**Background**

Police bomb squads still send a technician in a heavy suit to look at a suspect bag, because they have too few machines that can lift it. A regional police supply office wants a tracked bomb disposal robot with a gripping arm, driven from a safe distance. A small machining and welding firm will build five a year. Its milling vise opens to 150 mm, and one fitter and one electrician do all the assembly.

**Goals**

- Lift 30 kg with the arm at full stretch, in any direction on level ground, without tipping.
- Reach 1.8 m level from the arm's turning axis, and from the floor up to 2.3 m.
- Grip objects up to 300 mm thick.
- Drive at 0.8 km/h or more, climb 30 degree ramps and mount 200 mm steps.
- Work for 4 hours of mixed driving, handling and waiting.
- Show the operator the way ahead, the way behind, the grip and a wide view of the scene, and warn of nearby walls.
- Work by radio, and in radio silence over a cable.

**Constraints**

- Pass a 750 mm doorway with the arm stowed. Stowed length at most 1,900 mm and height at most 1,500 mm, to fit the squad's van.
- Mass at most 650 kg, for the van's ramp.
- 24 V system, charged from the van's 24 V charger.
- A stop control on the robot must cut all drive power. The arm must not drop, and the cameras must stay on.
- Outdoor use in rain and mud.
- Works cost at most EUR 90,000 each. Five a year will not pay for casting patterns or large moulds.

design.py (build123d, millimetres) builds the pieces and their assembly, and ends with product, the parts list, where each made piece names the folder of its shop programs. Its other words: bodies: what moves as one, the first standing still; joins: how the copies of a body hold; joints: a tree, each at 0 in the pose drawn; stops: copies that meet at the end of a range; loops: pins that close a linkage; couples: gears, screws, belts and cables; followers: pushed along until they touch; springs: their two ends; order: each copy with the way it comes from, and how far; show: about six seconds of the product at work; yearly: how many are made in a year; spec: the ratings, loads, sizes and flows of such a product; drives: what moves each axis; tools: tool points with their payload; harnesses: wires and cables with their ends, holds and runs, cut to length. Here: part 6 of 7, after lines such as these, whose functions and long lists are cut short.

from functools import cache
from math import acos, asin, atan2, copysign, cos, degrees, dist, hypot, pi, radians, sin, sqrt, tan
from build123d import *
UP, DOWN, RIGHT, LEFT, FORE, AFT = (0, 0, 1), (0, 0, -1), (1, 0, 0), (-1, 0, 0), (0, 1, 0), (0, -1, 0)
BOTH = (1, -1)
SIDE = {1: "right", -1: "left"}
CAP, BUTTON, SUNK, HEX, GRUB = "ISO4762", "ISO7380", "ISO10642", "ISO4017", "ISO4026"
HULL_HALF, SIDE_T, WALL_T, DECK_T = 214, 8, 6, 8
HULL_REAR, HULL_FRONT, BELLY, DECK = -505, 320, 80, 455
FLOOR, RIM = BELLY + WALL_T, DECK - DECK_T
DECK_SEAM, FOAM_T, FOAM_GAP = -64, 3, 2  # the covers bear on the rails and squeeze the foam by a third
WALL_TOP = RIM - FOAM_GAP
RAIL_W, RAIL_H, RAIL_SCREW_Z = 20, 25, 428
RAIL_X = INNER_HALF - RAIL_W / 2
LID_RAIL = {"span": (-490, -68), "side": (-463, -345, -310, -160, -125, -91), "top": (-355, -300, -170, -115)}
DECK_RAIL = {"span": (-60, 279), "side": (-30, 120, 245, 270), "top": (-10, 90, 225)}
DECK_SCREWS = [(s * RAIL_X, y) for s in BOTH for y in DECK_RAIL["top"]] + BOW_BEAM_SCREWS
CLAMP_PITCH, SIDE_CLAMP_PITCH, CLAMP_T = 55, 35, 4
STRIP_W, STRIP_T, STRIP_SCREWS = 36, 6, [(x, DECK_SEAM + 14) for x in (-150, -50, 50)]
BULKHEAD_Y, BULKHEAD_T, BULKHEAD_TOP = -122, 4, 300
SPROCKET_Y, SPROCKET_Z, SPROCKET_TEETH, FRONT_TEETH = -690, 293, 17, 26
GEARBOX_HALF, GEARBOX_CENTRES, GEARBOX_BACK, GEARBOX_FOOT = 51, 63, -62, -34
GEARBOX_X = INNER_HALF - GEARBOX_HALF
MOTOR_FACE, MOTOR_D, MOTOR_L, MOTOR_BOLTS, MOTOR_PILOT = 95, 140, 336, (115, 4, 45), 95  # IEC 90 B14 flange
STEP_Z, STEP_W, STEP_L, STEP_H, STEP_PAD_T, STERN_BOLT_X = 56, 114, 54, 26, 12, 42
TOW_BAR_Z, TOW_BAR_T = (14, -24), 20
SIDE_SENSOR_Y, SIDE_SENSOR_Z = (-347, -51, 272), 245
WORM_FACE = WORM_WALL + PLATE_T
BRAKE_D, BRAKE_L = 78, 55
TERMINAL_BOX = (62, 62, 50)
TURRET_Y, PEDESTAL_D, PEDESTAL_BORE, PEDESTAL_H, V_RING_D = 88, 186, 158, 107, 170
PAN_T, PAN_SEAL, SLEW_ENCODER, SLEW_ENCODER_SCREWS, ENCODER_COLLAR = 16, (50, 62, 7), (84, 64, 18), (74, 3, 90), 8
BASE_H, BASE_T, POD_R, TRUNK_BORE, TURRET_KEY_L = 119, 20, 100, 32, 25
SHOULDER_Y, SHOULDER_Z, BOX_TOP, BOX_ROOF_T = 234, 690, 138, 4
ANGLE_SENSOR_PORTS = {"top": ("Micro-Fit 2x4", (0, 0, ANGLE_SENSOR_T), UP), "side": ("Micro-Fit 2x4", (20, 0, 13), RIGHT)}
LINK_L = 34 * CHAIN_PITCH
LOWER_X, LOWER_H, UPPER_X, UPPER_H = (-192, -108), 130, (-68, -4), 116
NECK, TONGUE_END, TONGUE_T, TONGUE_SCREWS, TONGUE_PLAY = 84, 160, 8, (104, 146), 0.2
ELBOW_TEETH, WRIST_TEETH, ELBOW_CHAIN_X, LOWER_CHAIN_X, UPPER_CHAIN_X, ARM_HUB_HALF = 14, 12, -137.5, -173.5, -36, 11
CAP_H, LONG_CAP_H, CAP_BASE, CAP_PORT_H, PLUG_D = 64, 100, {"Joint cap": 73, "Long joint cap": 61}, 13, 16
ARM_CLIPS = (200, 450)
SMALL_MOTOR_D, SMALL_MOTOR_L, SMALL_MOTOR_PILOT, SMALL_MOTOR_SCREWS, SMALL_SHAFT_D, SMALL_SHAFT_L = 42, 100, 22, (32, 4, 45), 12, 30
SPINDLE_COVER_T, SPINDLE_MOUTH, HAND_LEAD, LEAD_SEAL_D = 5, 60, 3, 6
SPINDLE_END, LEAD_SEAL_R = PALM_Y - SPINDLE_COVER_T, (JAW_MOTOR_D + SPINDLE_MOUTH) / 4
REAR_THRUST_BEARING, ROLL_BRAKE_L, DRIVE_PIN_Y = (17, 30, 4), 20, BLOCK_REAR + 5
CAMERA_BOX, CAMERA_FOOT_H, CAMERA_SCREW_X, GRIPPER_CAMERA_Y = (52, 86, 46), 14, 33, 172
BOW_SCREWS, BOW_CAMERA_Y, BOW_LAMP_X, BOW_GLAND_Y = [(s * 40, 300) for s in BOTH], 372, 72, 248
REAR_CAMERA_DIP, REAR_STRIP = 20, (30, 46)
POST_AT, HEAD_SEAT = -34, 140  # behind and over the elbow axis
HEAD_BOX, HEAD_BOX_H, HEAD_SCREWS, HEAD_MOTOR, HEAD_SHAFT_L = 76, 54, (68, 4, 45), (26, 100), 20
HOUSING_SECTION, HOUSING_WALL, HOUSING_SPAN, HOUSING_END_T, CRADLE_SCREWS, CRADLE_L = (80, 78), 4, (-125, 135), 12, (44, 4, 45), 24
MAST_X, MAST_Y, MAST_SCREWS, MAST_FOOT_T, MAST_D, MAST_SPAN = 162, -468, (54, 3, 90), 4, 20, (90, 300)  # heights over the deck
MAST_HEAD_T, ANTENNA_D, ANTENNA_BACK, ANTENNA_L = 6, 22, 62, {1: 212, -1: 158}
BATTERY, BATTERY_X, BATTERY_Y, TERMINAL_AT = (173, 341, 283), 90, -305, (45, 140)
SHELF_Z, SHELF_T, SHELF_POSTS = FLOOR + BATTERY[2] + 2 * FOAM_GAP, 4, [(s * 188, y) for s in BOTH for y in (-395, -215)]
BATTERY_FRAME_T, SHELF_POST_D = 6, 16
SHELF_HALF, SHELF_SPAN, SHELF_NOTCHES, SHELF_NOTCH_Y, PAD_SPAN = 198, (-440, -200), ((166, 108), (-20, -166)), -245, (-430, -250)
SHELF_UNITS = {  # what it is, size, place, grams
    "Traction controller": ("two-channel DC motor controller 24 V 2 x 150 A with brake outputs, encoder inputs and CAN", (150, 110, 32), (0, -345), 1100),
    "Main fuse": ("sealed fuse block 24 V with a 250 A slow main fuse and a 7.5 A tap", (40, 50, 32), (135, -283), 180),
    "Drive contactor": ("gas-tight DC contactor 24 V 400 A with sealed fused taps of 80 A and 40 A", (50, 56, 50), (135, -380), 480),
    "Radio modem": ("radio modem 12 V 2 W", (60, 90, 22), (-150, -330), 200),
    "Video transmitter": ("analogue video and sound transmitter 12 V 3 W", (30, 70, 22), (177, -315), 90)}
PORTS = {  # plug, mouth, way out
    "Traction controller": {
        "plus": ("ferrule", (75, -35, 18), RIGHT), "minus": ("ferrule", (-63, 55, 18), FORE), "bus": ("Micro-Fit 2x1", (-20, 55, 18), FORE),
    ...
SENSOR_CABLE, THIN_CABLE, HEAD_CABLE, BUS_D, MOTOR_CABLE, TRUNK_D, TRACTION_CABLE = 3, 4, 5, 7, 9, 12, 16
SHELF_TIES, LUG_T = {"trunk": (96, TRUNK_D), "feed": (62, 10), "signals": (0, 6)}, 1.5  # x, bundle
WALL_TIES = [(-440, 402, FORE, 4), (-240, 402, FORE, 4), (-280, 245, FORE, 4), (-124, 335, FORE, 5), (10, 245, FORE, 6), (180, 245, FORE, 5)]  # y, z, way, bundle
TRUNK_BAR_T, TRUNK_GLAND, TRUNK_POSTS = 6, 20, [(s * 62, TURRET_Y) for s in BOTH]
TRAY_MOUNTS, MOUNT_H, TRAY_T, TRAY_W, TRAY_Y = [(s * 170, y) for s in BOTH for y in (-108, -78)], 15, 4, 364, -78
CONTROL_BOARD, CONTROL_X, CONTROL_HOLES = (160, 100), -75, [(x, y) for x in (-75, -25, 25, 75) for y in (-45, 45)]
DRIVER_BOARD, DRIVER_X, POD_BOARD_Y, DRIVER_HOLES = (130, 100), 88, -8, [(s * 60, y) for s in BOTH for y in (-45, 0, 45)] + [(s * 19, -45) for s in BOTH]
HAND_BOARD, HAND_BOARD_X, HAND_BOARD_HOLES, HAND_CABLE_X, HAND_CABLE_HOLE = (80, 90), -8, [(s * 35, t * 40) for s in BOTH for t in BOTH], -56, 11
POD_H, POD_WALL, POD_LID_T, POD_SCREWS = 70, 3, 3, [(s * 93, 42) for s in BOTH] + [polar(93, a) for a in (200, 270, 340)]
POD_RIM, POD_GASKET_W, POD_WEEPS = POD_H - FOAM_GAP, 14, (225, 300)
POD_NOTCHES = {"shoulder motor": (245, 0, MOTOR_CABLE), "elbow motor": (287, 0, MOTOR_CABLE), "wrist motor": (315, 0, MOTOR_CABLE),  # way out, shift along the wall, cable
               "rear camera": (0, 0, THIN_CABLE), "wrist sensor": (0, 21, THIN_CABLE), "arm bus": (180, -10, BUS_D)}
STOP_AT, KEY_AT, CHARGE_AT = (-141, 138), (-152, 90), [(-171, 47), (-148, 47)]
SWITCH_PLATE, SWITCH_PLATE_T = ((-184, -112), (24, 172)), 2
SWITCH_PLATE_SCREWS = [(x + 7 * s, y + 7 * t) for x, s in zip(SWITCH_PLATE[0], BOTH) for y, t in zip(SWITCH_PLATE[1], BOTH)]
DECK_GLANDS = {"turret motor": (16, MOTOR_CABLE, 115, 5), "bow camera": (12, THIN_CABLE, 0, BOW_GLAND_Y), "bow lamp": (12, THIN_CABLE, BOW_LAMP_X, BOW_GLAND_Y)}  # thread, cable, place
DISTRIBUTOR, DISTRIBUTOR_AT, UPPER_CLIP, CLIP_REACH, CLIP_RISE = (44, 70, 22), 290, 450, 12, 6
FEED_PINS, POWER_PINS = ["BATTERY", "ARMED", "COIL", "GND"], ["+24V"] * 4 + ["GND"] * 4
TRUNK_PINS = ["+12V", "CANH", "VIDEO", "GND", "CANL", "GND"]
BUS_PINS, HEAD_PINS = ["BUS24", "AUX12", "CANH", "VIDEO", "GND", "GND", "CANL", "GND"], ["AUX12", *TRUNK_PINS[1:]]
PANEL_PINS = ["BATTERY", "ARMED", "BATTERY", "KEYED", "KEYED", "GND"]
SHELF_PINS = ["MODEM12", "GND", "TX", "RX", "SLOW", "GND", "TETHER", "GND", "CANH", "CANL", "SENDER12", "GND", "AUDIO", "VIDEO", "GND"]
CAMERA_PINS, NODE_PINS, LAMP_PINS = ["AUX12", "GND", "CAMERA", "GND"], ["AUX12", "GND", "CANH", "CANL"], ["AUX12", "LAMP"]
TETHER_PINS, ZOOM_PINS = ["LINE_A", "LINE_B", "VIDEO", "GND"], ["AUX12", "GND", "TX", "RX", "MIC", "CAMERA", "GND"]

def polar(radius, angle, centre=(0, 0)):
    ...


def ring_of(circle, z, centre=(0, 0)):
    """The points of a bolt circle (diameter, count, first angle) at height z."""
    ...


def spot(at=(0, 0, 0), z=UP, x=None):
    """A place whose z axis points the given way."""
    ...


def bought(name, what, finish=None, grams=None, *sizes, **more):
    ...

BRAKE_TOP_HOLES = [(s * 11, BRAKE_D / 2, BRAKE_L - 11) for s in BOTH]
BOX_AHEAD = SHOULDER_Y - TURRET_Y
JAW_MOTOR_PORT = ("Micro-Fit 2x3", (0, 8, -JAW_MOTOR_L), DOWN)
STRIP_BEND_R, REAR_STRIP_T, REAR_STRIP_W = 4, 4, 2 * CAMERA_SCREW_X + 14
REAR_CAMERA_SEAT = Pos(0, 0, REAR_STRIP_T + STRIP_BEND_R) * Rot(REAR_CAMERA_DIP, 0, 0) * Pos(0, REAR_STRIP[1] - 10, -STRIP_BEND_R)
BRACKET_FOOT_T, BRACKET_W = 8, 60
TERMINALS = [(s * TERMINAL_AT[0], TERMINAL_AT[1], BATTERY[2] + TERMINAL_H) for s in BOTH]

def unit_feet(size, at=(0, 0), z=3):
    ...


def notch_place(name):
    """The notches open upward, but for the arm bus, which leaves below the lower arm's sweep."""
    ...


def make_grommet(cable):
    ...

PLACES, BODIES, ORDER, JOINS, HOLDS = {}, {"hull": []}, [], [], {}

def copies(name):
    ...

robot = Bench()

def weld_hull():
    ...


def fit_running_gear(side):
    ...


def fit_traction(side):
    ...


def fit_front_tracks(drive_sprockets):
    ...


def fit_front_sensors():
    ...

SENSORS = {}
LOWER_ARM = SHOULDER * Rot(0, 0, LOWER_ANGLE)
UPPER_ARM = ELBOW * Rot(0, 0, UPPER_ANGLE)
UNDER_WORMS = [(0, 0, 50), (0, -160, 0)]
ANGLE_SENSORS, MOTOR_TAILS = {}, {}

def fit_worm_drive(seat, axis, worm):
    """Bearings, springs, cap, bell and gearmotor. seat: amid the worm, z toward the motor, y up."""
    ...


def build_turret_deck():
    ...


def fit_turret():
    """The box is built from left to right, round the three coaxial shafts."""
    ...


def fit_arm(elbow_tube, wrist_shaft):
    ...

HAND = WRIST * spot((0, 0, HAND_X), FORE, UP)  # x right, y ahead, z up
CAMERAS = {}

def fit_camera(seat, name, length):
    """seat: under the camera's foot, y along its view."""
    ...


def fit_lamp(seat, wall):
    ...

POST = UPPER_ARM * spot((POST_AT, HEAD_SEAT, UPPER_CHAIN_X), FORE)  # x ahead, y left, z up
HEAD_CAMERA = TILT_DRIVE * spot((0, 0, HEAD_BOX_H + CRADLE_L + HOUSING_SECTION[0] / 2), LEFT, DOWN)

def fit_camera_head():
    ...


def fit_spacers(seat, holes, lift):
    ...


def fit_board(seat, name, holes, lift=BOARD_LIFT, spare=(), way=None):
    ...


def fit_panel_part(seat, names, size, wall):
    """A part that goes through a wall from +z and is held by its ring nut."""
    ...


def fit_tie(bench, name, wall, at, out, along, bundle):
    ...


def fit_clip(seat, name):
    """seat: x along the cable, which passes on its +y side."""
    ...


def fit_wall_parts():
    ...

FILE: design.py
def fit_hull_electrics():
    robot.step([robot.copy("Tray mount", Pos(x, y, BULKHEAD_TOP + WALL_T)) for x, y in TRAY_MOUNTS], UP)
    tray = robot.at(Pos(0, 0, BULKHEAD_TOP + WALL_T + MOUNT_H + TRAY_T))
    unit = tray.aside()
    unit.put("Board tray", -TRAY_T)
    fit_board(unit.at(Pos(CONTROL_X, TRAY_Y)), "Control board", CONTROL_HOLES)
    fit_board(unit.at(Pos(DRIVER_X, TRAY_Y)), "Joint driver board", DRIVER_HOLES)
    tray.fit(unit, "board tray", [(0, 0, 80), (0, -45, 0), (0, 0, 100)])  # this way stays open with deck and batteries in place
    tray.screws(CAP, 6, 10, [(x, y, 0) for x, y in TRAY_MOUNTS])
    robot.step([robot.copy("Shelf post", Pos(x, y, FLOOR)) for x, y in SHELF_POSTS], UP, 400)
    robot.screws(BUTTON, 8, 25, [(x, y, BELLY) for x, y in SHELF_POSTS], DOWN)
    for side in BOTH:
        battery = robot.at(Pos(side * BATTERY_X, BATTERY_Y, FLOOR))
        battery.put("Battery", 0, UP, 400)
        battery.screws(HEX, 8, 16, [(x, y, z + LUG_T) for x, y, z in TERMINALS])
    shelf = robot.at(Pos(0, 0, SHELF_Z + SHELF_T))
    padded = shelf.aside()
    plate = padded.put("Battery shelf", -SHELF_T)
    for side in BOTH:
        padded.put("Battery pad", spot((side * BATTERY_X, sum(PAD_SPAN) / 2, -SHELF_T), DOWN), DOWN, 10, glue=plate)
    shelf.fit(padded, "padded shelf", UP, 100)
    shelf.screws(CAP, 8, 16, [(x, y, 0) for x, y in SHELF_POSTS])
    for name, (_, size, at, _) in SHELF_UNITS.items():
        shelf.put(name, Pos(*at), UP, 100)
        shelf.screws(CAP, 4, 8, unit_feet(size, at))
    for name, (x, bundle) in SHELF_TIES.items():
        fit_tie(shelf, name + " on shelf", "Battery shelf-1", (x, -212, 0), UP, FORE, bundle)
    for side in BOTH:
        for x, way in ((BATTERY_X + TERMINAL_AT[0], AFT), (BATTERY_X - TERMINAL_AT[0], (-side, 0, 0))):
            robot.put("Terminal boot", spot((side * x, BATTERY_Y + TERMINAL_AT[1], FLOOR + BATTERY[2]), UP, way), UP, press=f"Battery-{1 + (side < 0)}")
    for side in BOTH:
        robot.put("Deck rail", Pos(side * RAIL_X, 0, RIM), UP)
        robot.screws(BUTTON, 6, 20, [(side * HULL_HALF, y, RAIL_SCREW_Z) for y in DECK_RAIL["side"]], (side, 0, 0))
    robot.put("Hull gasket", WALL_TOP, UP, 10, glue=["Side plate-1", "Side plate-2"])


def fit_turret_deck():
    deck, drive = build_turret_deck()
    top = deck.at(Pos(0, 0, DECK))
    top.put("Seam gasket", spot((0, DECK_SEAM, (1 - DECK_T) / 2), AFT), AFT, 10, glue="Turret deck-1")
    top.put("Switch plate", 0, UP)
    top.screws(BUTTON, 4, 8, [(x, y, SWITCH_PLATE_T) for x, y in SWITCH_PLATE_SCREWS])
    for at, names, size in ((STOP_AT, ["Stop button", "Stop mushroom"], 22), (KEY_AT, ["Key switch"], 19), *((at, ["Charging terminal"], 12) for at in CHARGE_AT)):
        fit_panel_part(top.at(Pos(*at, SWITCH_PLATE_T)), names, size, DECK_T + SWITCH_PLATE_T)
    for name, (size, cable, x, y) in DECK_GLANDS.items():
        top.gland(name, size, cable, (x, y, 0), UP)
    top.put("Bow plate", 0, UP)
    top.screws(BUTTON, 6, 10, [(x, y, 4) for x, y in BOW_SCREWS])
    fit_lamp(top.at(Pos(BOW_LAMP_X, BOW_CAMERA_Y, 4)), 4)
    fit_camera(top.at(Pos(0, BOW_CAMERA_Y, 4)), "bow", 8)
    robot.fit(deck, "turret deck", [(0, 0, 10), (0, -20, 0), (0, 0, 420)])
    robot.screws(BUTTON, 6, 20, [(x, y, DECK) for x, y in DECK_SCREWS])
    fit_worm_drive(*drive)


def fit_pod_grommet(base, hold, way):
    cable, seat = POD_NOTCHES[hold][2], base.at(notch_place(hold))
    name = f"Grommet for cable {cable}"
    bought(name, "slit slide-in cable grommet", "black rubber", 3, cable, material="rubber NBR")(make_grommet)
    HOLDS[hold] = {"by": seat.put(name, 0, way, 22), "at": seat.point(), "along": seat.way(UP)}


def fit_pod(base):
    base.gland("trunk head", TRUNK_GLAND, TRUNK_D, (0, 0, 0), UP)
    fit_board(base.at(Pos(0, POD_BOARD_Y)), "Joint driver board", DRIVER_HOLES, way=UNDER_WORMS)
    fit_spacers(base, POD_SCREWS, POD_H)
    fit_pod_grommet(base, "arm bus", AFT)
    base.put("Turret pod", 0, UP, POD_H + 6)
    for hold in list(POD_NOTCHES)[:-1]:
        fit_pod_grommet(base, hold, FORE)
    fit_tie(base, "turret back", "Turret back plate-1", (190, BOX_AHEAD - WORM_FACE, 70), AFT, RIGHT, THIN_CABLE)


def close_pod():
    base = robot.at(Pos(0, TURRET_Y, DECK + BASE_H + BASE_T), "turret")
    way = [(0, 0, 4), (0, -150, 0)]
    base.put("Pod gasket", POD_RIM, way, glue="Turret pod-1")
    base.put("Pod lid", POD_H, way)
    base.screws(CAP, 3, 8, [(x, y, POD_H + POD_LID_T) for x, y in POD_SCREWS])


def fit_rear_camera():
    strip = MOTOR_TAILS["elbow"].at(spot((0, BRAKE_D / 2, BRAKE_TOP_HOLES[0][2] + 10 - REAR_STRIP[0]), FORE))
    strip.put("Rear camera strip", 0, UP)
    strip.screws(BUTTON, 4, 10, [(x, 10 - REAR_STRIP[0], REAR_STRIP_T) for x, _, _ in BRAKE_TOP_HOLES])
    fit_camera(strip.at(REAR_CAMERA_SEAT * Rot(0, 0, 180)), "rear", 8)


DISTRIBUTOR_SEAT = UPPER_ARM * spot((DISTRIBUTOR_AT, UPPER_H / 2, UPPER_CHAIN_X), FORE, UP)


def fit_arm_electrics():
    for k, x in enumerate(ARM_CLIPS):
        fit_clip(robot.at(LOWER_ARM * spot((x, -LOWER_H / 2, LOWER_X[0] + 28), AFT, LEFT), "lower arm"), f"lower arm {k + 1}")
    fit_clip(robot.at(UPPER_ARM * spot((UPPER_CLIP, UPPER_H / 2, UPPER_CHAIN_X), FORE), "upper arm"), "upper arm")
    web = Vector(TONGUE_SCREWS[0] - 16, UPPER_H / 2 + BRACKET_FOOT_T, UPPER_CHAIN_X), Vector(POST_AT + 56, HEAD_SEAT, UPPER_CHAIN_X)
    fit_tie(robot.at(UPPER_ARM, "upper arm"), "head bracket", "Head bracket-1", tuple((web[0] + web[1]) / 2), tuple((web[1] - web[0]).cross(Vector(UP)).normalized()), UP, BUS_D)
    fit_tie(robot.at(HEAD_CAMERA, "camera head"), "camera side", "Camera housing-1", (HOUSING_SECTION[0] / 2, 0, -70), RIGHT, UP, HEAD_CABLE)
    fit_tie(robot.at(HEAD_CAMERA, "camera head"), "lamp side", "Camera housing-1", (-HOUSING_SECTION[0] / 2, 10, -70), LEFT, UP, THIN_CABLE)
    fit_tie(robot.at(UPPER_ARM, "upper arm"), "arm side", "Upper arm tube-1", (175, 16, UPPER_X[1]), UP, RIGHT, THIN_CABLE)
    seat = robot.at(DISTRIBUTOR_SEAT, "upper arm")
    seat.put("Bus distributor", 0, UP)
    seat.screws(CAP, 4, 8, unit_feet(DISTRIBUTOR))


def fit_lid():
    """The rails come off with the lid, and leave the hull open from wall to wall."""
    lid = robot.at(Pos(0, 0, DECK))
    cover, clamps = lid.aside(), [y + CLAMP_PITCH / 2 for y in LID_RAIL["top"][::2]]
    cover.put("Battery lid", -DECK_T)
    for side in BOTH:
        cover.put("Lid rail", Pos(side * RAIL_X, 0, -DECK_T), DOWN)
        for y in clamps:
            cover.put("Lid clamp plate", Pos(side * RAIL_X, y), UP, 10)
    cover.screws(BUTTON, 6, 25, [(s * RAIL_X, y, CLAMP_T) for s in BOTH for y in LID_RAIL["top"]])
    lid.fit(cover, "battery lid", [(0, 0, RAIL_H + 1), (-450, 0, 0)])
    for side in BOTH:
        out = (side, 0, 0)
        for y in clamps:
            robot.put("Lid side plate", spot((side * HULL_HALF, y, RAIL_SCREW_Z), out, UP), out, 10)
        robot.screws(BUTTON, 6, 25, [(side * (HULL_HALF + CLAMP_T), y, RAIL_SCREW_Z) for y in LID_RAIL["side"][1:-1]], out)
        robot.screws(BUTTON, 6, 20, [(side * HULL_HALF, LID_RAIL["side"][k], RAIL_SCREW_Z) for k in (0, -1)], out)
    lid.put("Seam strip", 0, LEFT, 430)
    lid.screws(BUTTON, 6, 12, [(x, y, STRIP_T) for x, y in STRIP_SCREWS])
    for side, antenna in ((1, "Video antenna"), (-1, "Radio antenna")):
        seat = lid.at(Pos(side * MAST_X, MAST_Y))
        mast = seat.aside()
        foot = mast.put("Mast foot")
        legs = [mast.put("Mast leg", Pos(0, 0, MAST_FOOT_T) * Rot(0, 0, angle), UP, weld=foot) for angle in (30, 150, 270)]
        mast.put("Mast head", MAST_SPAN[1], UP, weld=mast.put("Mast tube", MAST_SPAN[0], UP, 60, weld=legs))
        fit_panel_part(mast.at(Pos(0, -ANTENNA_BACK, MAST_SPAN[1] + MAST_HEAD_T)), [antenna], 12, MAST_HEAD_T)
        seat.fit(mast, SIDE[side] + " mast", UP, 30)
        seat.screws(CAP, 5, 10, ring_of(MAST_SCREWS, MAST_FOOT_T))


weld_hull()
robot.put("Battery frame", FLOOR, UP, 400)
fit_wall_parts()
for each in BOTH:
    fit_running_gear(each)
fit_front_tracks({each: fit_traction(each) for each in BOTH})
for each in TOW_BAR_Z:
    bar = robot.at(spot((0, SPROCKET_Y + GEARBOX_BACK, SPROCKET_Z + each), AFT))
    bar.put("Tow bar", 0, UP, 80)
    bar.screws(CAP, 8, 35, [(s * GEARBOX_X + t * STERN_BOLT_X, 0, TOW_BAR_T) for s in BOTH for t in BOTH])
fit_front_sensors()
fit_hull_electrics()
fit_turret_deck()
fit_arm(*fit_turret())
fit_rear_camera()
fit_camera_head()
fit_arm_electrics()
close_pod()
fit_lid()

# ======== Wiring ========


def motor_pins(n):
    return [f"MB{n}", f"MB{n}", "+3V3", f"A{n}", f"MA{n}", f"MA{n}", f"MB{n}", f"BRAKE{n}", "GND", f"B{n}", "BRAKE24", f"MA{n}"]


def small_motor_pins(n):
    return [f"MB{n}", f"MA{n}", "+3V3", "GND", f"A{n}", f"B{n}"]


ROLL_PINS = small_motor_pins(1) + ["BRAKE24", "BRAKE1"]


def range_pins(side):
    return [net for k in range(1, 6) for net in (f"{side.upper()}_AUX12", "GND", f"{side.upper()}{k}")]


# Rails, with rated amps and, in brackets, the drives' current limits, which hold for 10 s:
#   BATTERY, 24 V (28.8 on charge) from two 12 V blocks, 196 (348) A on 70 mm2: a 250 A slow fuse, which bears 350 A for a minute, and a 7.5 A tap for key switch and charging terminals.
#   +24V, behind the 400 A contactor: the traction controller, 2 x 55 (121) A;
#     an 80 A tap on 4 x AWG12 and four 20 A contacts for the pod's driver board, 58 (73) A: shoulder 20 (26), elbow and wrist 15.6 (20.4) each, brakes, arm bus;
#     a 40 A tap on 2 x AWG12 and two contacts for the hull's driver board, 25 (29) A: front tilt 13 (13.7), turret 11.2 (14.4), brakes.
#     On these boards each bridge has a 30 A fuse, and each motor pole 3 x AWG18 and three 9 A contacts.
#   BUS24, 6.3 A fuse on the pod's board, AWG20 throughout: pan and tilt, 0.8 A, and the hand board, which slows its motors to draw 4 A at most.
#     Its bridges have 5 A fuses and 5 A contacts: roll 2 (2.9), jaws 2.1 (3.5). BRAKE24: 2 A fuse on each board.
#   +12V, 3 A from the control board behind the key switch: the 3.3 V converters. AUX12, from it through a 2 A fuse on each driver board: cameras, lamps, angle sensors.
#     LEFT_AUX12 and RIGHT_AUX12, a 0.5 A fuse each: the range sensors of that side.
#     MODEM12 and SENDER12, a 1 A fuse and a switch each: radio modem and video transmitter, both off while the tether toggle is on.
# Data: CAN, at 250 kbit/s, where a stub may be 11 m long, the tether's line, the modem's port and the encoders run in screened cables.
#   Each screen's drain wire is crimped in with the ground wire at the board's end.
# Stop: key switch, stop button and the control board's switch lie in series with the contactor's coil; without +24V all brakes fall in.
# Traction motors, brakes, encoders: traction controller, "traction" harnesses. Turret motor and encoder, tilt actuator, bow camera and lamp: driver board in the hull.
# Shoulder, elbow and wrist motors, brakes, encoders, rear camera: driver board in the pod, fed by "Turret trunk".
# Angle sensors, pan and tilt drives: the arm bus. Zoom camera, microphone and head lamp: camera board, at the end of that bus.
# Roll motor and brake, and over the slip ring jaw motor and gripper camera: hand board. Each camera reaches VIDEO through a switch on its board.
# Radio modem, video transmitter and tether socket: control board.
HARNESSES = []
COLOURS = {**dict.fromkeys(("+24V", "BUS24", "BRAKE24", "BATTERY"), "red"), **dict.fromkeys(("+12V", "AUX12", "LEFT_AUX12", "RIGHT_AUX12", "MODEM12", "SENDER12"), "orange"),
           "+3V3": "pink", "GND": "black", "CANH": "yellow", "CANL": "green", "MA": "brown", "MB": "blue"}
CONTROL, HULL_DRIVER, POD_DRIVER, HAND_DRIVER = "Control board-1", "Joint driver board-1", "Joint driver board-2", "Hand driver board-1"


def on(copy):
    """A bench in the frame of a copy."""
    name, number = copy.rsplit("-", 1)
    return robot.at(PLACES[name][int(number) - 1])


def lead(copy, at, out, by="lead", **more):
    return {"on": copy, "by": by, "at": on(copy).point(at), "out": on(copy).way(out), "row": on(copy).at(spot(at, out)).way(RIGHT), **more}


def plug(copy, port, **more):
    by, at, out = PORTS[copy.rsplit("-", 1)[0]][port]
    return lead(copy, at, out, by, **more)


def socket(board, ref, **more):
    return {"board": board, "ref": ref, **more}


def threaded(board, ref, **more):
    return socket(board, ref, fitted_in_place=True, **more)


def sleeved(*via):
    return {"via": list(via), "cover": "sleeve"}


def wires(a, b, nets, first=1, power=None, thin="AWG26", kind="silicone"):
    """Pin to pin, from pin first of a and pin 1 of b. power: {pins of b: (size, amps)} for those that carry more than signals."""
    sizes = {pin: size for pins, size in (power or {}).items() for pin in pins}
    listed = []
    for pin, net in enumerate(nets, 1):
        size, amps = sizes.get(pin, (thin, 0.05))
        listed.append([net, f"{a}.{first + pin - 1}", f"{b}.{pin}", f"{size} {kind} {COLOURS.get(net, COLOURS.get(net[:2], 'white'))}", amps])
    return listed


COAX, PAIR, TWO_PAIRS = ("video coax, torsion robot cable", 1.8), ("1x2x0.09 screened twisted pair, PTFE torsion robot cable", 2.2), ("2x2x0.09 screened twisted pairs, PTFE robot cable", 2.8)
SCREENED = [  # the nets that share a cable, pair by pair
    (("VIDEO", "GND"), COAX), (("CAMERA", "GND"), COAX), (("CANH", "CANL"), PAIR), (("LINE_A", "LINE_B"), PAIR), (("MODEM12", "RX", "TX", "GND"), TWO_PAIRS),
    (("A", "GND", "B", "+5V"), TWO_PAIRS), *(((f"A{n}", "GND", f"B{n}", "+3V3"), TWO_PAIRS) for n in (1, 2, 3))]


def harness(name, after, ends, runs, listed, screened=SCREENED):
    """Video, bus and encoder wires to one end become the cores of a screened cable; of several ground wires it takes the last."""
    cables = []
    for nets, (kind, d) in screened:
        for first in [w for w in listed if w[0] == nets[0]]:
            start, end = (pin.split(".")[0] for pin in first[1:3])
            cores = [listed.pop(max(k for k, w in enumerate(listed) if w[0] == net and w[2].split(".")[0] == end)) for net in nets]
            cables.append({"kind": kind, "d": d, "from": start, "to": end,
                           "cores": [[net, a.split(".")[1], b.split(".")[1], colour, amps] for (net, a, b, _, amps), colour in zip(cores, ("white", "brown", "green", "yellow"))]})
    stations = [v for run in runs for v in (run["via"] if isinstance(run, dict) else run) if isinstance(v, str)]
    HARNESSES.append({"name": name, "after": after, "ends": ends, "holds": {v: HOLDS[v] for v in stations if v not in ends}, "runs": runs, "wires": listed, "cables": cables})


def link(name, after, a, b, run, nets, power=None, thin="AWG26"):
    """A harness with two ends."""
    harness(name, after, {"a": a, "b": b}, [sleeved("a", *run, "b")], wires("a", "b", nets, 1, power, thin))

def wire_supply():
    def lug(copy, k, out):
        return {**lead(copy, TERMINALS[k], out, "ring M8"), "row": UP}
    controller, fuse, contactor, last = "Traction controller-1", "Main fuse-1", "Drive contactor-1", "Deck rail-2"
    for name, net, a, b, length in (("Battery link", "MIDDLE", lug("Battery-1", 1, LEFT), lug("Battery-2", 0, RIGHT), 70),
                                    ("Battery plus", "BATTERY", lug("Battery-1", 0, AFT), plug(fuse, "in"), 81),
                                    ("Fused plus", "BATTERY", plug(fuse, "out"), plug(contactor, "in"), 34),
                                    ("Switched plus", "+24V", plug(contactor, "out"), plug(controller, "plus"), 25),
                                    ("Battery minus", "GND", lug("Battery-2", 1, AFT), plug(controller, "minus"), 140)):
        run = ["a", length, "b"]
        harness(name, "Video transmitter-1", {"a": a, "b": b}, [sleeved(*run) if name in ("Battery plus", "Battery minus") else run], wires("a", "b", [net], power={(1,): ("70 mm2", 196)}))
    harness("Feed", last, {"board": socket(CONTROL, "J1"), "driver": socket(HULL_DRIVER, "J1"), "tap": plug(contactor, "hull", keyed="by its grey housing"), "coil": plug(contactor, "coil"),
                           "fuse": plug(fuse, "tap"), "return": plug(controller, "hull", keyed="by its blue housing")},
            [sleeved("board", 190, (20, -140, 420), "feed on shelf"), sleeved("driver", 200, (110, -90, 410), (70, -160, 402), "feed on shelf"), ["feed on shelf", 195, (45, -300, 422), "tap"],
             ["feed on shelf", 260, (30, -300, 420), (45, -385, 420), "coil"], ["feed on shelf", 145, (100, -276, 435), "fuse"], ["feed on shelf", 80, "return"]],
            wires("driver", "tap", POWER_PINS[:2], 1, {(1, 2): ("AWG12", 12.5)}) + wires("driver", "return", POWER_PINS[4:6], 5, {(1, 2): ("AWG12", 12.5)})
            + wires("board", "fuse", FEED_PINS[:1], 1, {(1,): ("AWG16", 7)}) + wires("board", "coil", FEED_PINS[1:3], 2, {(1, 2): ("AWG18", 0.4)})
            + [["GND", "board.4", "return.3", "AWG16 silicone black", 7]])
    toggles = {f"toggle {k}": lead(f"Toggle switch-{k}", (0, 0, -22), DOWN, "solder", pitch=5) for k in (1, 2)}
    HOLDS["toggles"] = {"at": (-25, -410, 420), "along": FORE}
    harness("Signals", last, {"board": socket(CONTROL, "J5", keyed="by its red housing"), "modem": plug("Radio modem-1", "data"), "traction": plug(controller, "bus"), "video": plug("Video transmitter-1", "data"),
                              "line": socket(CONTROL, "J8", keyed="by its blue housing"), "tether": lead("Tether socket-1", (0, 0, -18), DOWN, "solder"), **toggles},
            [sleeved("line", 225, (-60, -130, 410), (-5, -165, 410), "signals on shelf"), ["toggles", 100, "tether"],
             sleeved("board", 185, (-40, -125, 400), (0, -165, 402), "signals on shelf", 175, (-70, -270, 412), "modem"), ["signals on shelf", 80, "traction"],
             sleeved("signals on shelf", 265, (60, -290, 432), (150, -300, 435), "video"), sleeved("signals on shelf", 220, (-15, -290, 418), "toggles"), ["toggles", 90, "toggle 1"], ["toggles", 90, "toggle 2"]],
            [w for end, first, count in (("modem", 1, 4), ("toggle 1", 5, 2), ("toggle 2", 7, 2), ("traction", 9, 2), ("video", 11, 5)) for w in wires("board", end, SHELF_PINS[first - 1:first - 1 + count], first)]
            + wires("line", "tether", TETHER_PINS))
    HOLDS["panel"] = {"at": (-150, 15, 365), "along": FORE}
    parts = {"key": lead("Key switch-1", (0, 0, -30), DOWN, "screw", pitch=8), "stop": lead("Stop button-1", (0, 0, -40), DOWN, "screw", pitch=8),
             **{name: lead(f"Charging terminal-{k}", (0, 0, -20), DOWN, "solder") for k, name in ((1, "plus"), (2, "minus"))}}
    harness("Panel", "@turret deck", {"board": socket(CONTROL, "J4"), **parts}, [sleeved("board", 75, "panel"), *(["panel", length, end] for end, length in zip(parts, (110, 155, 85, 85)))],
            [[net, f"board.{pin}", to, f"AWG18 silicone {COLOURS.get(net, 'violet')}", amps]
             for (pin, net), to, amps in zip(enumerate(PANEL_PINS, 1), ("key.1", "stop.2", "plus.1", "key.2", "stop.1", "minus.1"), (2.5, 0.4, 7, 2.5, 0.4, 7))])


def wire_side(s):
    side, controller, number = SIDE[s], "Traction controller-1", 1 + (s < 0)
    gland, wall = f"{side} traction", [f"{side} wall {k}" for k in range(len(WALL_TIES) + 1)]
    harness(f"{side.title()} traction", "Deck rail-2", {"motor": lead(f"Traction motor-{number}", (MOTOR_D / 2 + 8, 0, 135), DOWN), **{port: plug(controller, f"{side} {port}") for port in ("a", "b", "signals")}},
            [sleeved("motor", 215, gland), *([gland, 115, port] for port in ("a", "b", "signals"))],
            wires("motor", "signals", ["+24V", "BRAKE", "+5V", "GND", "A", "B"], 3, {(1, 2): ("AWG24", 1)})
            + wires("motor", "a", ["MA"], 1, {(1,): ("16 mm2", 55)}) + wires("motor", "b", ["MB"], 2, {(1,): ("16 mm2", 55)}))
    ends = {f"sensor {k}": plug(SENSORS[s, where], "rear" if where in SIDE_SENSOR_Y else "bottom", fitted_in_place=True, keyed="by its label") for k, where in enumerate(("rear", *SIDE_SENSOR_Y, "front"), 1)}
    harness(f"{side.title()} range sensors", "@board tray", {"board": threaded(CONTROL, f"J{5 + number}"), **ends},
            [sleeved("sensor 1", 340, (s * 100, -735, 385), (s * 45, -640, 425), f"{side} rear sensor", 180, wall[1], 205, wall[2], 145, wall[4], *([400, (170, -20, 330), (20, -12, 345), (0, -40, 385)] if s > 0 else [135, (-185, -80, 380)]), "board"),
             sleeved("sensor 2", 80, (s * 184, -325, 245), wall[3], 190, (s * 201, -215, 290), wall[4]), sleeved("sensor 3", 150, (s * 180, -55, 275), wall[4]), sleeved("sensor 4", 105, (s * 184, 250, 245), wall[6], 172, wall[5], 175, wall[4]),
             sleeved("sensor 5", 95, (s * GEARBOX_X, 366, 420), f"{side} front sensor", 245, wall[6])],
            [w for k in range(5) for w in wires("board", f"sensor {k + 1}", range_pins(side)[3 * k:3 * k + 3], 3 * k + 1)])
    unit, antenna = (("Radio modem-1", "Radio antenna-1"), ("Video transmitter-1", "Video antenna-1"))[s > 0]
    x = s * MAST_X
    HOLDS[f"{side} mast"] = {"tie": f"Mast tube-{number}", "at": (x, MAST_Y - MAST_D / 2 - 1.7, DECK + 190), "along": UP}
    coupler, coax = f"Aerial coupler-{number}", [{"kind": "coax", "d": 2.8, "from": "a", "to": "b", "amps": 0.1}]
    HARNESSES.append({"name": f"{side.title()} aerial tail", "after": "Deck rail-2", "ends": {"a": plug(unit, "aerial"), "b": lead(coupler, (0, 0, -12), DOWN, "SMA")}, "runs": [["a", 165 if s > 0 else 130, "b"]], "cables": coax})
    HARNESSES.append({"name": f"{side.title()} aerial", "after": f"@{side} mast", "holds": {"mast": HOLDS[f"{side} mast"]},
                      "ends": {"a": lead(coupler, (0, 0, 3), UP, "SMA"), "b": lead(antenna, (0, 0, -12), DOWN, "SMA")},
                      "runs": [["a", 260, (s * 110, HULL_REAR - 35, DECK + 30), "mast", 110, "b"]], "cables": coax})


def wire_motor(name, after, board, channel, end, run, amps):
    link(name, after, threaded(board, f"J{channel + 1}", keyed="by its coloured housing and its length"), end, run, motor_pins(channel), {(1, 2, 5, 6, 7, 12): ("AWG18", round(amps / 3, 1)), (8, 11): ("AWG24", 0.5)}, "AWG24")


def wire_hull_and_turret():
    def brake(axis, at, out):
        return lead(f"{axis} brake and encoder-1", at, out)
    trunk, heavy, video = {(1, 4): ("AWG20", 2)}, {(1, 2, 3, 4): ("AWG12", 14.5)}, {(1, 2): ("AWG26", 0.2)}
    camera_back, box_bottom = ((0, -CAMERA_BOX[1] / 2, CAMERA_FOOT_H + CAMERA_BOX[2] / 2), AFT), ((0, -30 - TERMINAL_BOX[1], TERMINAL_BOX[2] / 2), AFT)
    harness("Hull trunk", "@board tray", {"a": socket(CONTROL, "J3"), "b": socket(HULL_DRIVER, "J9")}, [["a", 155, "b"]], wires("a", "b", TRUNK_PINS, 1, trunk, "AWG24"))
    post_x = TRUNK_POSTS[0][0] + (SHELF_POST_D + TRUNK_D) / 2 + 0.3
    HOLDS["trunk post"] = {"tie": "Shelf post-5", "at": (post_x, TURRET_Y, 320), "along": UP}
    for hold in ("trunk foot", "trunk post", "trunk fork"):  # closed on the bench, before the deck goes on
        HOLDS[hold]["after"] = HOLDS["trunk foot"]["by"]
    harness("Turret trunk", POD_DRIVER, {"a": socket(CONTROL, "J2", keyed="by its red housing"), "tap": plug("Drive contactor-1", "arm", keyed="by its red housing"), "return": plug("Traction controller-1", "arm"),
                                         "b": threaded(POD_DRIVER, "J9"), "power": threaded(POD_DRIVER, "J1")},
            [sleeved("trunk on shelf", 245, (90, -150, 420), "trunk fork", 160, "trunk post", 335, (post_x + 14, TURRET_Y, 160), (post_x / 2 + 7, TURRET_Y, 108), "trunk foot", 500, "trunk head"),
             ["tap", 140, "trunk on shelf"], ["return", 80, "trunk on shelf"], ["a", 190, "trunk fork"], ["trunk head", 90, "power"], ["trunk head", 65, "b"]],
            wires("power", "tap", POWER_PINS[:4], 1, heavy, kind="PTFE") + wires("power", "return", POWER_PINS[4:], 5, heavy, kind="PTFE") + wires("a", "b", TRUNK_PINS, 1, trunk, "AWG24"))
    wire_motor("Tilt actuator", "@board tray", HULL_DRIVER, 1, lead("Tilt actuator case-1", (170, 10, -45), DOWN), (530, (30, -70, 400), (-60, 30, 375), "actuator", 210), 13)
    wire_motor("Turret motor", "Turret motor-1", HULL_DRIVER, 3, brake("Turret", (0, -66, 0), DOWN), (200, (160, -80, 390), "turret motor", 105), 11.2)
    link("Turret encoder", "@turret deck", socket(HULL_DRIVER, "J7", keyed="by its red housing"), lead("Turret encoder-1", (0, -SLEW_ENCODER[0] / 2, 4), AFT), (215,), NODE_PINS)
    link("Bow camera", "@turret deck", threaded(HULL_DRIVER, "J6"), lead(CAMERAS["bow"], *camera_back), (415, (130, 110, 400), "bow camera", 98), CAMERA_PINS, video)
    link("Bow lamp", "@turret deck", threaded(HULL_DRIVER, "J8"), lead("Lamp-1", (0, -32, 23), AFT), (382, (150, 110, 400), "bow lamp", 103), LAMP_PINS, {(1, 2): ("AWG22", 0.5)})
    for channel, axis, amps, inside, outside in ((1, "Shoulder", 20, 55, 160), (2, "Elbow", 15.6, 68, 160), (3, "Wrist", 15.6, 53, 180)):
        wire_motor(f"{axis} motor", "Wrist motor-1", POD_DRIVER, channel, brake(axis, *box_bottom), (inside, f"{axis.lower()} motor", outside), amps)
    link("Rear camera", CAMERAS["rear"], socket(POD_DRIVER, "J6"), lead(CAMERAS["rear"], *camera_back), (85, "rear camera", 355, (130, 50, 720), (130, 10, 840)), CAMERA_PINS, video)
    link("Wrist shaft sensor", "Wrist motor-1", socket(POD_DRIVER, "J7", keyed="by its red housing"), lead(ANGLE_SENSORS["turret side"], *ANGLE_SENSOR_PORTS["side"][1:]), (80, "wrist sensor", 100, "turret back", 153, (245, 135, 675)), NODE_PINS)


def wire_arm():
    bus, head = {(1, 5): ("AWG20", 4.8), (2, 6): ("AWG22", 1.2)}, {(1, 5): ("AWG20", 0.8), (2, 6): ("AWG24", 0.8)}
    shoulder, elbow, hub = ANGLE_SENSORS["shoulder"], ANGLE_SENSORS["elbow left"], "Bus distributor-1"
    lower, upper, hand, post = (robot.at(frame).point for frame in (LOWER_ARM, UPPER_ARM, HAND, POST))
    tip = LOWER_X[0] - CAP_H
    link("Shoulder bus", shoulder, socket(POD_DRIVER, "J5"), plug(shoulder, "top"), (80, "arm bus", 440, (tip - 10, 110, 608), (tip - 75, 175, 650), (tip - 10, SHOULDER_Y, SHOULDER_Z)), BUS_PINS, bus)
    link("Lower arm bus", shoulder, plug(shoulder, "side"), plug(elbow, "side"), (205, lower((130, -40, LOWER_X[0] - 14)), "lower arm 1", 252, "lower arm 2", 205, lower((LINK_L - 130, -40, LOWER_X[0] - 14))), BUS_PINS, bus)
    link("Elbow bus", elbow, plug(elbow, "top"), plug(hub, "in"), (400, upper((0, 0, tip - 5)), upper((34, 54, tip - 55)), upper((68, 108, tip + 10)), "head bracket", 300, upper((190, 90, 70))), BUS_PINS, bus)
    link("Lay shaft sensor", ANGLE_SENSORS["elbow right"], plug(ANGLE_SENSORS["elbow right"], "side"), plug(hub, "elbow"), (152, "arm side", 190, upper((260, 45, 65))), NODE_PINS)
    link("Pan drive", hub, plug(hub, "head"), lead("Head drive-1", (HEAD_BOX / 2, 18, HEAD_BOX_H / 2), RIGHT), (250,), BUS_PINS, head)
    link("Tilt drive", hub, lead("Head drive-1", (-32, 0, HEAD_BOX_H), UP), lead("Head drive-2", (28, -HEAD_BOX / 2, HEAD_BOX_H / 2), AFT), (328, post((-110, 10, 110)), post((-100, 30, 160))), BUS_PINS, head)
    board, case = "Camera board-1", robot.at(HEAD_CAMERA).point
    link("Head bus", "Camera back-1", plug("Head drive-2", "camera", after=hub), threaded(board, "J1", after=board), (290, "camera side", 140, "head camera", 150, case((15, -24, -60))), HEAD_PINS, {(1, 4): ("AWG26", 0.8)})
    link("Head lamp", "Camera back-1", threaded(board, "J3", after=board), lead("Lamp-2", (0, -32, 23), AFT), (145, case((-15, -24, -60)), "head lamp", 185, case((-38, -5, -185)), "lamp side", 140), LAMP_PINS, {(1, 2): ("AWG22", 0.5)})
    harness("Zoom camera", board, {"a": socket(board, "J2"), "b": lead("Zoom camera-1", (0, -15, 30), DOWN)}, [["a", 65, "b"]], wires("a", "b", ZOOM_PINS, 1, {(1, 2): ("AWG26", 0.35)}))
    link("Wrist bus", "@wrist back", plug(hub, "hand", after=hub), threaded(HAND_DRIVER, "J1"),
         (95, "upper arm", 570, upper((LINK_L - 60, 40, UPPER_X[0] - 55)), upper((LINK_L, 0, UPPER_X[0] - 15)), upper((LINK_L, 0, 5)), hand((HAND_CABLE_X, -45, 0)), hand((HAND_CABLE_X, -135, 0))), BUS_PINS, bus)
    motor = {(1, 2): ("AWG22", 3.5)}
    harness("Roll motor", "@wrist back", {"a": socket(HAND_DRIVER, "J2", keyed="by its red housing"), "b": lead("Roll motor-1", (-19, 0, -SMALL_MOTOR_L - ROLL_BRAKE_L / 2), LEFT)},
            [["a", 95, "b"]], wires("a", "b", ROLL_PINS, 1, motor))
    harness("Slip ring", "@wrist back", {"a": threaded(HAND_DRIVER, "J3"), "b": lead("Slip ring stator-1", (0, 0, -24), DOWN)},  # its own leads, twisted pair by pair
            [{"via": ["a", 100, hand((0, -125, 0)), "b"], "cover": "twisted"}], wires("a", "b", small_motor_pins(2) + CAMERA_PINS, 1, motor), SCREENED[:2])
    # The slip ring's leads are plugged in with the wrist's back held off, and their slack coils up in the roll spindle.
    by, at, out = JAW_MOTOR_PORT
    coil = [hand((x, y, z)) for y, (x, z) in zip((-28, -27, -26), (polar(18, a) for a in (0, 90, 180)))]
    harness("Jaw motor", "@wrist back", {"a": lead("Slip ring rotor-1", (2, 0, 15), UP), "b": lead("Jaw motor-1", at, out, by, fitted_in_place=True, after="Circlip 65-1")},
            [{"via": ["a", 100, *coil, "b"], "cover": "twisted"}], wires("a", "b", small_motor_pins(2), 1, motor), ())
    camera = lead(CAMERAS["gripper"], (0, -CAMERA_BOX[1] / 2, CAMERA_FOOT_H + 30), AFT, "M5 4", fitted_in_place=True, exit=on(CAMERAS["gripper"]).way(DOWN))
    harness("Gripper camera", "@wrist back", {"a": lead("Slip ring rotor-1", (-3, 0, 15), UP), "b": camera},
            [["a", 150, hand((-14, -8, 19)), hand((0, 40, LEAD_SEAL_R)), "lead seal", 54, "b"]], wires("a", "b", CAMERA_PINS),
            [(("CAMERA", "GND", "AUX12", "GND"), ("2x2x0.09 screened twisted pairs, round PUR camera cable", HAND_LEAD))])


wire_supply()
for each in BOTH:
    wire_side(each)
wire_hull_and_turret()
wire_arm()

if __name__ == "__main__":
    assembly = Compound(children=[
        *copies("Floor plate"),  # Floor plate
        *copies("Side plate"),  # Side plate
        *copies("Jack lug"),  # Jack lug
        *copies("Bulkhead"),  # Bulkhead
        *copies("Tray ledge"),  # Tray ledge
        *copies("Rear wall"),  # Rear wall
        *copies("Front wall"),  # Front wall
        *copies("Bow beam"),  # Bow beam
        *copies("Nose cheek"),  # Nose cheek
        *copies("Axle tube"),  # Axle tube
        *copies("Nose plate"),  # Nose plate
        *copies("Anchor lug"),  # Anchor lug
        *copies("Battery frame"),  # Battery frame
        *copies("Tie mount"),  # Tie mount
        *copies("Gland M25 for cable 16"),  # Gland M25 for cable 16
        *copies("Gland M12 for cable 3"),  # Gland M12 for cable 3
        *copies("Gland M16 for cable 9"),  # Gland M16 for cable 9
        *copies("Battery vent"),  # Battery vent
        *copies("Button screw M4x8"),  # Button screw M4x8
        *copies("Toggle switch"),  # Toggle switch
        *copies("Panel nut M12"),  # Panel nut M12
        *copies("Tether socket"),  # Tether socket
        *copies("Aerial coupler"),  # Aerial coupler
        *copies("Pivot pin"),  # Pivot pin
        *copies("Cap screw M12x25"),  # Cap screw M12x25
        *copies("Swing arm"),  # Swing arm
        *copies("Bush 25x30x16"),  # Bush 25x30x16
        *copies("Bearing 6205 inner ring"),  # Bearing 6205 inner ring
        *copies("Bearing 6205 outer ring"),  # Bearing 6205 outer ring
        *copies("Wheel axle"),  # Wheel axle
        *copies("Wheel rim"),  # Wheel rim
        *copies("Tyre"),  # Tyre
        *copies("Hub cap"),  # Hub cap
        *copies("Countersunk screw M8x20"),  # Countersunk screw M8x20
        *copies("Wheel cover"),  # Wheel cover
        *copies("Button screw M5x12"),  # Button screw M5x12
        *copies("Pin cap"),  # Pin cap
        *copies("Strut bracket"),  # Strut bracket
        *copies("Strut tube"),  # Strut tube
        *copies("Strut spring"),  # Strut spring
        *copies("Strut plunger"),  # Strut plunger
        *copies("Cap screw M8x160"),  # Cap screw M8x160
        *copies("Cap screw M8x25"),  # Cap screw M8x25
        *copies("Carrier pad"),  # Carrier pad
        *copies("Cap screw M10x25"),  # Cap screw M10x25
        *copies("Wheel carrier"),  # Wheel carrier
        *copies("Cap screw M8x55"),  # Cap screw M8x55
        *copies("Washer M10"),  # Washer M10
        *copies("Cap screw M10x60"),  # Cap screw M10x60
        *copies("Range sensor"),  # Range sensor
        *copies("Range sensor transducer"),  # Range sensor transducer
        *copies("Sensor hood"),  # Sensor hood
        *copies("Button screw M5x16"),  # Button screw M5x16
        *copies("Roller pin"),  # Roller pin
        *copies("Return roller"),  # Return roller
        *copies("Traction gearbox case"),  # Traction gearbox case
        *copies("Traction gearbox wheel"),  # Traction gearbox wheel
        *copies("Traction gearbox worm"),  # Traction gearbox worm
        *copies("Traction motor"),  # Traction motor
        *copies("Traction rotor"),  # Traction rotor
        *copies("Hex bolt M8x20"),  # Hex bolt M8x20
        *copies("Slide plate"),  # Slide plate
        *copies("Cap screw M8x35"),  # Cap screw M8x35
        *copies("Cap screw M8x45"),  # Cap screw M8x45
        *copies("Sprocket shaft"),  # Sprocket shaft
        *copies("Key 8x80 for shaft 28"),  # Key 8x80 for shaft 28
        *copies("Key 10x40 for shaft 35"),  # Key 10x40 for shaft 35
        *copies("Drive sprocket"),  # Drive sprocket
        *copies("Sprocket drum"),  # Sprocket drum
        *copies("Sensor frame"),  # Sensor frame
        *copies("Button screw M5x20"),  # Button screw M5x20
        *copies("Stern step"),  # Stern step
        *copies("Cap screw M8x60"),  # Cap screw M8x60
        *copies("Step buffer"),  # Step buffer
        *copies("Cross beam"),  # Cross beam
        *copies("Actuator fork"),  # Actuator fork
        *copies("Cap screw M10x30"),  # Cap screw M10x30
        *copies("Front arm"),  # Front arm
        *copies("Bush 40x46x15"),  # Bush 40x46x15
        *copies("Cap screw M10x35"),  # Cap screw M10x35
        *copies("Tilt actuator case"),  # Tilt actuator case
        *copies("Tilt actuator rod"),  # Tilt actuator rod
        *copies("Clevis pin"),  # Clevis pin
        *copies("E-clip 9"),  # E-clip 9
        *copies("Front axle"),  # Front axle
        *copies("Front hub"),  # Front hub
        *copies("Bearing 6007 inner ring"),  # Bearing 6007 inner ring
        *copies("Bearing 6007 outer ring"),  # Bearing 6007 outer ring
        *copies("Front rim"),  # Front rim
        *copies("Key 10x40 for shaft 90"),  # Key 10x40 for shaft 90
        *copies("Front sprocket"),  # Front sprocket
        *copies("Hub spacer"),  # Hub spacer
        *copies("Axle end washer"),  # Axle end washer
        *copies("Dust cap"),  # Dust cap
        *copies("Tip axle"),  # Tip axle
        *copies("Cap screw M6x50"),  # Cap screw M6x50
        *copies("Washer M20"),  # Washer M20
        *copies("Thin nut M20"),  # Thin nut M20
        *copies("Tip hub"),  # Tip hub
        *copies("Front track chain"),  # Front track chain
        *copies("Block core"),  # Block core
        *copies("Track block"),  # Track block
        *copies("Cap screw M5x8"),  # Cap screw M5x8
        *copies("Main track chain"),  # Main track chain
        *copies("Tow bar"),  # Tow bar
        *copies("Cap screw M8x16"),  # Cap screw M8x16
        *copies("Tray mount"),  # Tray mount
        *copies("Board tray"),  # Board tray
        *copies("Board spacer M3x10"),  # Board spacer M3x10
        *copies("Control board"),  # Control board
        *copies("Cap screw M3x6"),  # Cap screw M3x6
        *copies("Joint driver board"),  # Joint driver board
        *copies("Cap screw M6x10"),  # Cap screw M6x10
        *copies("Shelf post"),  # Shelf post
        *copies("Button screw M8x25"),  # Button screw M8x25
        *copies("Battery"),  # Battery
        *copies("Hex bolt M8x16"),  # Hex bolt M8x16
        *copies("Battery shelf"),  # Battery shelf
        *copies("Battery pad"),  # Battery pad
        *copies("Traction controller"),  # Traction controller
        *copies("Cap screw M4x8"),  # Cap screw M4x8
        *copies("Main fuse"),  # Main fuse
        *copies("Drive contactor"),  # Drive contactor
        *copies("Radio modem"),  # Radio modem
        *copies("Video transmitter"),  # Video transmitter
        *copies("Terminal boot"),  # Terminal boot
        *copies("Deck rail"),  # Deck rail
        *copies("Button screw M6x20"),  # Button screw M6x20
        *copies("Hull gasket"),  # Hull gasket
        *copies("Turret deck"),  # Turret deck
        *copies("Trunk bar"),  # Trunk bar
        *copies("Gland M20 for cable 12"),  # Gland M20 for cable 12
        *copies("Pedestal"),  # Pedestal
        *copies("Slewing ring outer"),  # Slewing ring outer
        *copies("Slewing ring inner"),  # Slewing ring inner
        *copies("Cap screw M6x30"),  # Cap screw M6x30
        *copies("Turret spindle"),  # Turret spindle
        *copies("Key 10x25 for shaft 50"),  # Key 10x25 for shaft 50
        *copies("Worm wheel"),  # Worm wheel
        *copies("Circlip 50"),  # Circlip 50
        *copies("Turret V-ring"),  # Turret V-ring
        *copies("Pedestal floor"),  # Pedestal floor
        *copies("Pedestal seal"),  # Pedestal seal
        *copies("Turret encoder"),  # Turret encoder
        *copies("Turret encoder hub"),  # Turret encoder hub
        *copies("Set screw M4x6"),  # Set screw M4x6
        *copies("Cap screw M4x25"),  # Cap screw M4x25
        *copies("Dowel 8x20"),  # Dowel 8x20
        *copies("Dowel 10x16"),  # Dowel 10x16
        *copies("Worm"),  # Worm
        *copies("Worm pillow"),  # Worm pillow
        *copies("Cap screw M8x20"),  # Cap screw M8x20
        *copies("Worm hood"),  # Worm hood
        *copies("Cap screw M6x25"),  # Cap screw M6x25
        *copies("Cap screw M6x20"),  # Cap screw M6x20
        *copies("Seam gasket"),  # Seam gasket
        *copies("Switch plate"),  # Switch plate
        *copies("Stop button"),  # Stop button
        *copies("Stop mushroom"),  # Stop mushroom
        *copies("Panel nut M22"),  # Panel nut M22
        *copies("Key switch"),  # Key switch
        *copies("Panel nut M19"),  # Panel nut M19
        *copies("Charging terminal"),  # Charging terminal
        *copies("Gland M12 for cable 4"),  # Gland M12 for cable 4
        *copies("Bow plate"),  # Bow plate
        *copies("Button screw M6x10"),  # Button screw M6x10
        *copies("Lamp"),  # Lamp
        *copies("Nut M6"),  # Nut M6
        *copies("Camera"),  # Camera
        *copies("Camera lens"),  # Camera lens
        *copies("Bearing 30204 inner ring"),  # Bearing 30204 inner ring
        *copies("Bearing 30204 outer ring"),  # Bearing 30204 outer ring
        *copies("Disc spring"),  # Disc spring
        *copies("Worm cap"),  # Worm cap
        *copies("Grease nipple"),  # Grease nipple
        *copies("Motor bell"),  # Motor bell
        *copies("Key 6x36 for shaft 19"),  # Key 6x36 for shaft 19
        *copies("Turret gearhead"),  # Turret gearhead
        *copies("Turret gearmotor shaft"),  # Turret gearmotor shaft
        *copies("Turret motor"),  # Turret motor
        *copies("Turret brake and encoder"),  # Turret brake and encoder
        *copies("Cap screw M6x70"),  # Cap screw M6x70
        *copies("Turret base"),  # Turret base
        *copies("Turret left wall"),  # Turret left wall
        *copies("Dowel 10x24"),  # Dowel 10x24
        *copies("Cap screw M8x30"),  # Cap screw M8x30
        *copies("Bearing 32914 inner ring"),  # Bearing 32914 inner ring
        *copies("Bearing 32914 outer ring"),  # Bearing 32914 outer ring
        *copies("Shoulder seal ring"),  # Shoulder seal ring
        *copies("Cap screw M6x16"),  # Cap screw M6x16
        *copies("Shoulder seal"),  # Shoulder seal
        *copies("Shoulder tube"),  # Shoulder tube
        *copies("Bush 50x56x25"),  # Bush 50x56x25
        *copies("Shoulder spacer"),  # Shoulder spacer
        *copies("Shoulder shim"),  # Shoulder shim
        *copies("Key 10x36 for shaft 70"),  # Key 10x36 for shaft 70
        *copies("Shoulder worm wheel"),  # Shoulder worm wheel
        *copies("Shoulder partition"),  # Shoulder partition
        *copies("Lock nut KM14"),  # Lock nut KM14
        *copies("Elbow tube"),  # Elbow tube
        *copies("Bush 30x34x24"),  # Bush 30x34x24
        *copies("Bush 30x34x25"),  # Bush 30x34x25
        *copies("Key 10x36 for shaft 50"),  # Key 10x36 for shaft 50
        *copies("Elbow spacer"),  # Elbow spacer
        *copies("Elbow partition"),  # Elbow partition
        *copies("Bearing 6010 inner ring"),  # Bearing 6010 inner ring
        *copies("Bearing 6010 outer ring"),  # Bearing 6010 outer ring
        *copies("Bearing retainer"),  # Bearing retainer
        *copies("Cap screw M5x12"),  # Cap screw M5x12
        *copies("Wrist drive shaft"),  # Wrist drive shaft
        *copies("Circlip 30"),  # Circlip 30
        *copies("Key 8x36 for shaft 30"),  # Key 8x36 for shaft 30
        *copies("Wrist worm wheel"),  # Wrist worm wheel
        *copies("Wrist wheel spacer"),  # Wrist wheel spacer
        *copies("Turret right wall"),  # Turret right wall
        *copies("Bearing 6206 inner ring"),  # Bearing 6206 inner ring
        *copies("Bearing 6206 outer ring"),  # Bearing 6206 outer ring
        *copies("Turret side cap"),  # Turret side cap
        *copies("Magnet cup"),  # Magnet cup
        *copies("Sensor magnet"),  # Sensor magnet
        *copies("Sealed angle sensor"),  # Sealed angle sensor
        *copies("Cap screw M4x12"),  # Cap screw M4x12
        *copies("Turret face plate"),  # Turret face plate
        *copies("Turret back plate"),  # Turret back plate
        *copies("Countersunk screw M8x30"),  # Countersunk screw M8x30
        *copies("Turret roof"),  # Turret roof
        *copies("Cap screw M8x40"),  # Cap screw M8x40
        *copies("Board spacer M3x70"),  # Board spacer M3x70
        *copies("Grommet for cable 7"),  # Grommet for cable 7
        *copies("Turret pod"),  # Turret pod
        *copies("Grommet for cable 9"),  # Grommet for cable 9
        *copies("Grommet for cable 4"),  # Grommet for cable 4
        *copies("Buffer ring"),  # Buffer ring
        *copies("Buffer spring pack"),  # Buffer spring pack
        *copies("Buffer washer"),  # Buffer washer
        *copies("Buffer cap"),  # Buffer cap
        *copies("Large motor bell"),  # Large motor bell
        *copies("Shoulder gearhead"),  # Shoulder gearhead
        *copies("Shoulder gearmotor shaft"),  # Shoulder gearmotor shaft
        *copies("Shoulder motor"),  # Shoulder motor
        *copies("Shoulder brake and encoder"),  # Shoulder brake and encoder
        *copies("Elbow gearhead"),  # Elbow gearhead
        *copies("Elbow gearmotor shaft"),  # Elbow gearmotor shaft
        *copies("Elbow motor"),  # Elbow motor
        *copies("Elbow brake and encoder"),  # Elbow brake and encoder
        *copies("Wrist gearhead"),  # Wrist gearhead
        *copies("Wrist gearmotor shaft"),  # Wrist gearmotor shaft
        *copies("Wrist motor"),  # Wrist motor
        *copies("Wrist brake and encoder"),  # Wrist brake and encoder
        *copies("Lower arm tube"),  # Lower arm tube
        *copies("Lower arm root"),  # Lower arm root
        *copies("Elbow housing"),  # Elbow housing
        *copies("Button screw M6x12"),  # Button screw M6x12
        *copies("Sign plate"),  # Sign plate
        *copies("Elbow sprocket"),  # Elbow sprocket
        *copies("Lock nut KM10"),  # Lock nut KM10
        *copies("Bearing 32010 inner ring"),  # Bearing 32010 inner ring
        *copies("Bearing 32010 outer ring"),  # Bearing 32010 outer ring
        *copies("Elbow spindle"),  # Elbow spindle
        *copies("Elbow shim"),  # Elbow shim
        *copies("Elbow chain"),  # Elbow chain
        *copies("Upper arm tube"),  # Upper arm tube
        *copies("Upper arm root"),  # Upper arm root
        *copies("Wrist housing"),  # Wrist housing
        *copies("Elbow seal"),  # Elbow seal
        *copies("Lay shaft"),  # Lay shaft
        *copies("Key 8x22 for shaft 30"),  # Key 8x22 for shaft 30
        *copies("Wrist sprocket"),  # Wrist sprocket
        *copies("Lower wrist chain"),  # Lower wrist chain
        *copies("Bearing 6006 inner ring"),  # Bearing 6006 inner ring
        *copies("Bearing 6006 outer ring"),  # Bearing 6006 outer ring
        *copies("Wrist block"),  # Wrist block
        *copies("Wrist spindle"),  # Wrist spindle
        *copies("Spindle cover"),  # Spindle cover
        *copies("Lead seal"),  # Lead seal
        *copies("Jaw motor"),  # Jaw motor
        *copies("Jaw motor shaft"),  # Jaw motor shaft
        *copies("Countersunk screw M5x12"),  # Countersunk screw M5x12
        *copies("Roll spindle"),  # Roll spindle
        *copies("Gripper palm"),  # Gripper palm
        *copies("Rear thrust bearing"),  # Rear thrust bearing
        *copies("Jaw worm"),  # Jaw worm
        *copies("Dowel 12x36"),  # Dowel 12x36
        *copies("Thrust bearing"),  # Thrust bearing
        *copies("Worm bridge"),  # Worm bridge
        *copies("Bush 12x16x12"),  # Bush 12x16x12
        *copies("Gripper plate"),  # Gripper plate
        *copies("Jaw wheel"),  # Jaw wheel
        *copies("Dowel 8x40"),  # Dowel 8x40
        *copies("Driven finger link"),  # Driven finger link
        *copies("Finger root pin"),  # Finger root pin
        *copies("Finger spacer"),  # Finger spacer
        *copies("Outer finger link"),  # Outer finger link
        *copies("Button screw M6x16"),  # Button screw M6x16
        *copies("Jaw"),  # Jaw
        *copies("Finger knee pin"),  # Finger knee pin
        *copies("Jaw pad"),  # Jaw pad
        *copies("Offset jaw wheel"),  # Offset jaw wheel
        *copies("Dowel 3x8"),  # Dowel 3x8
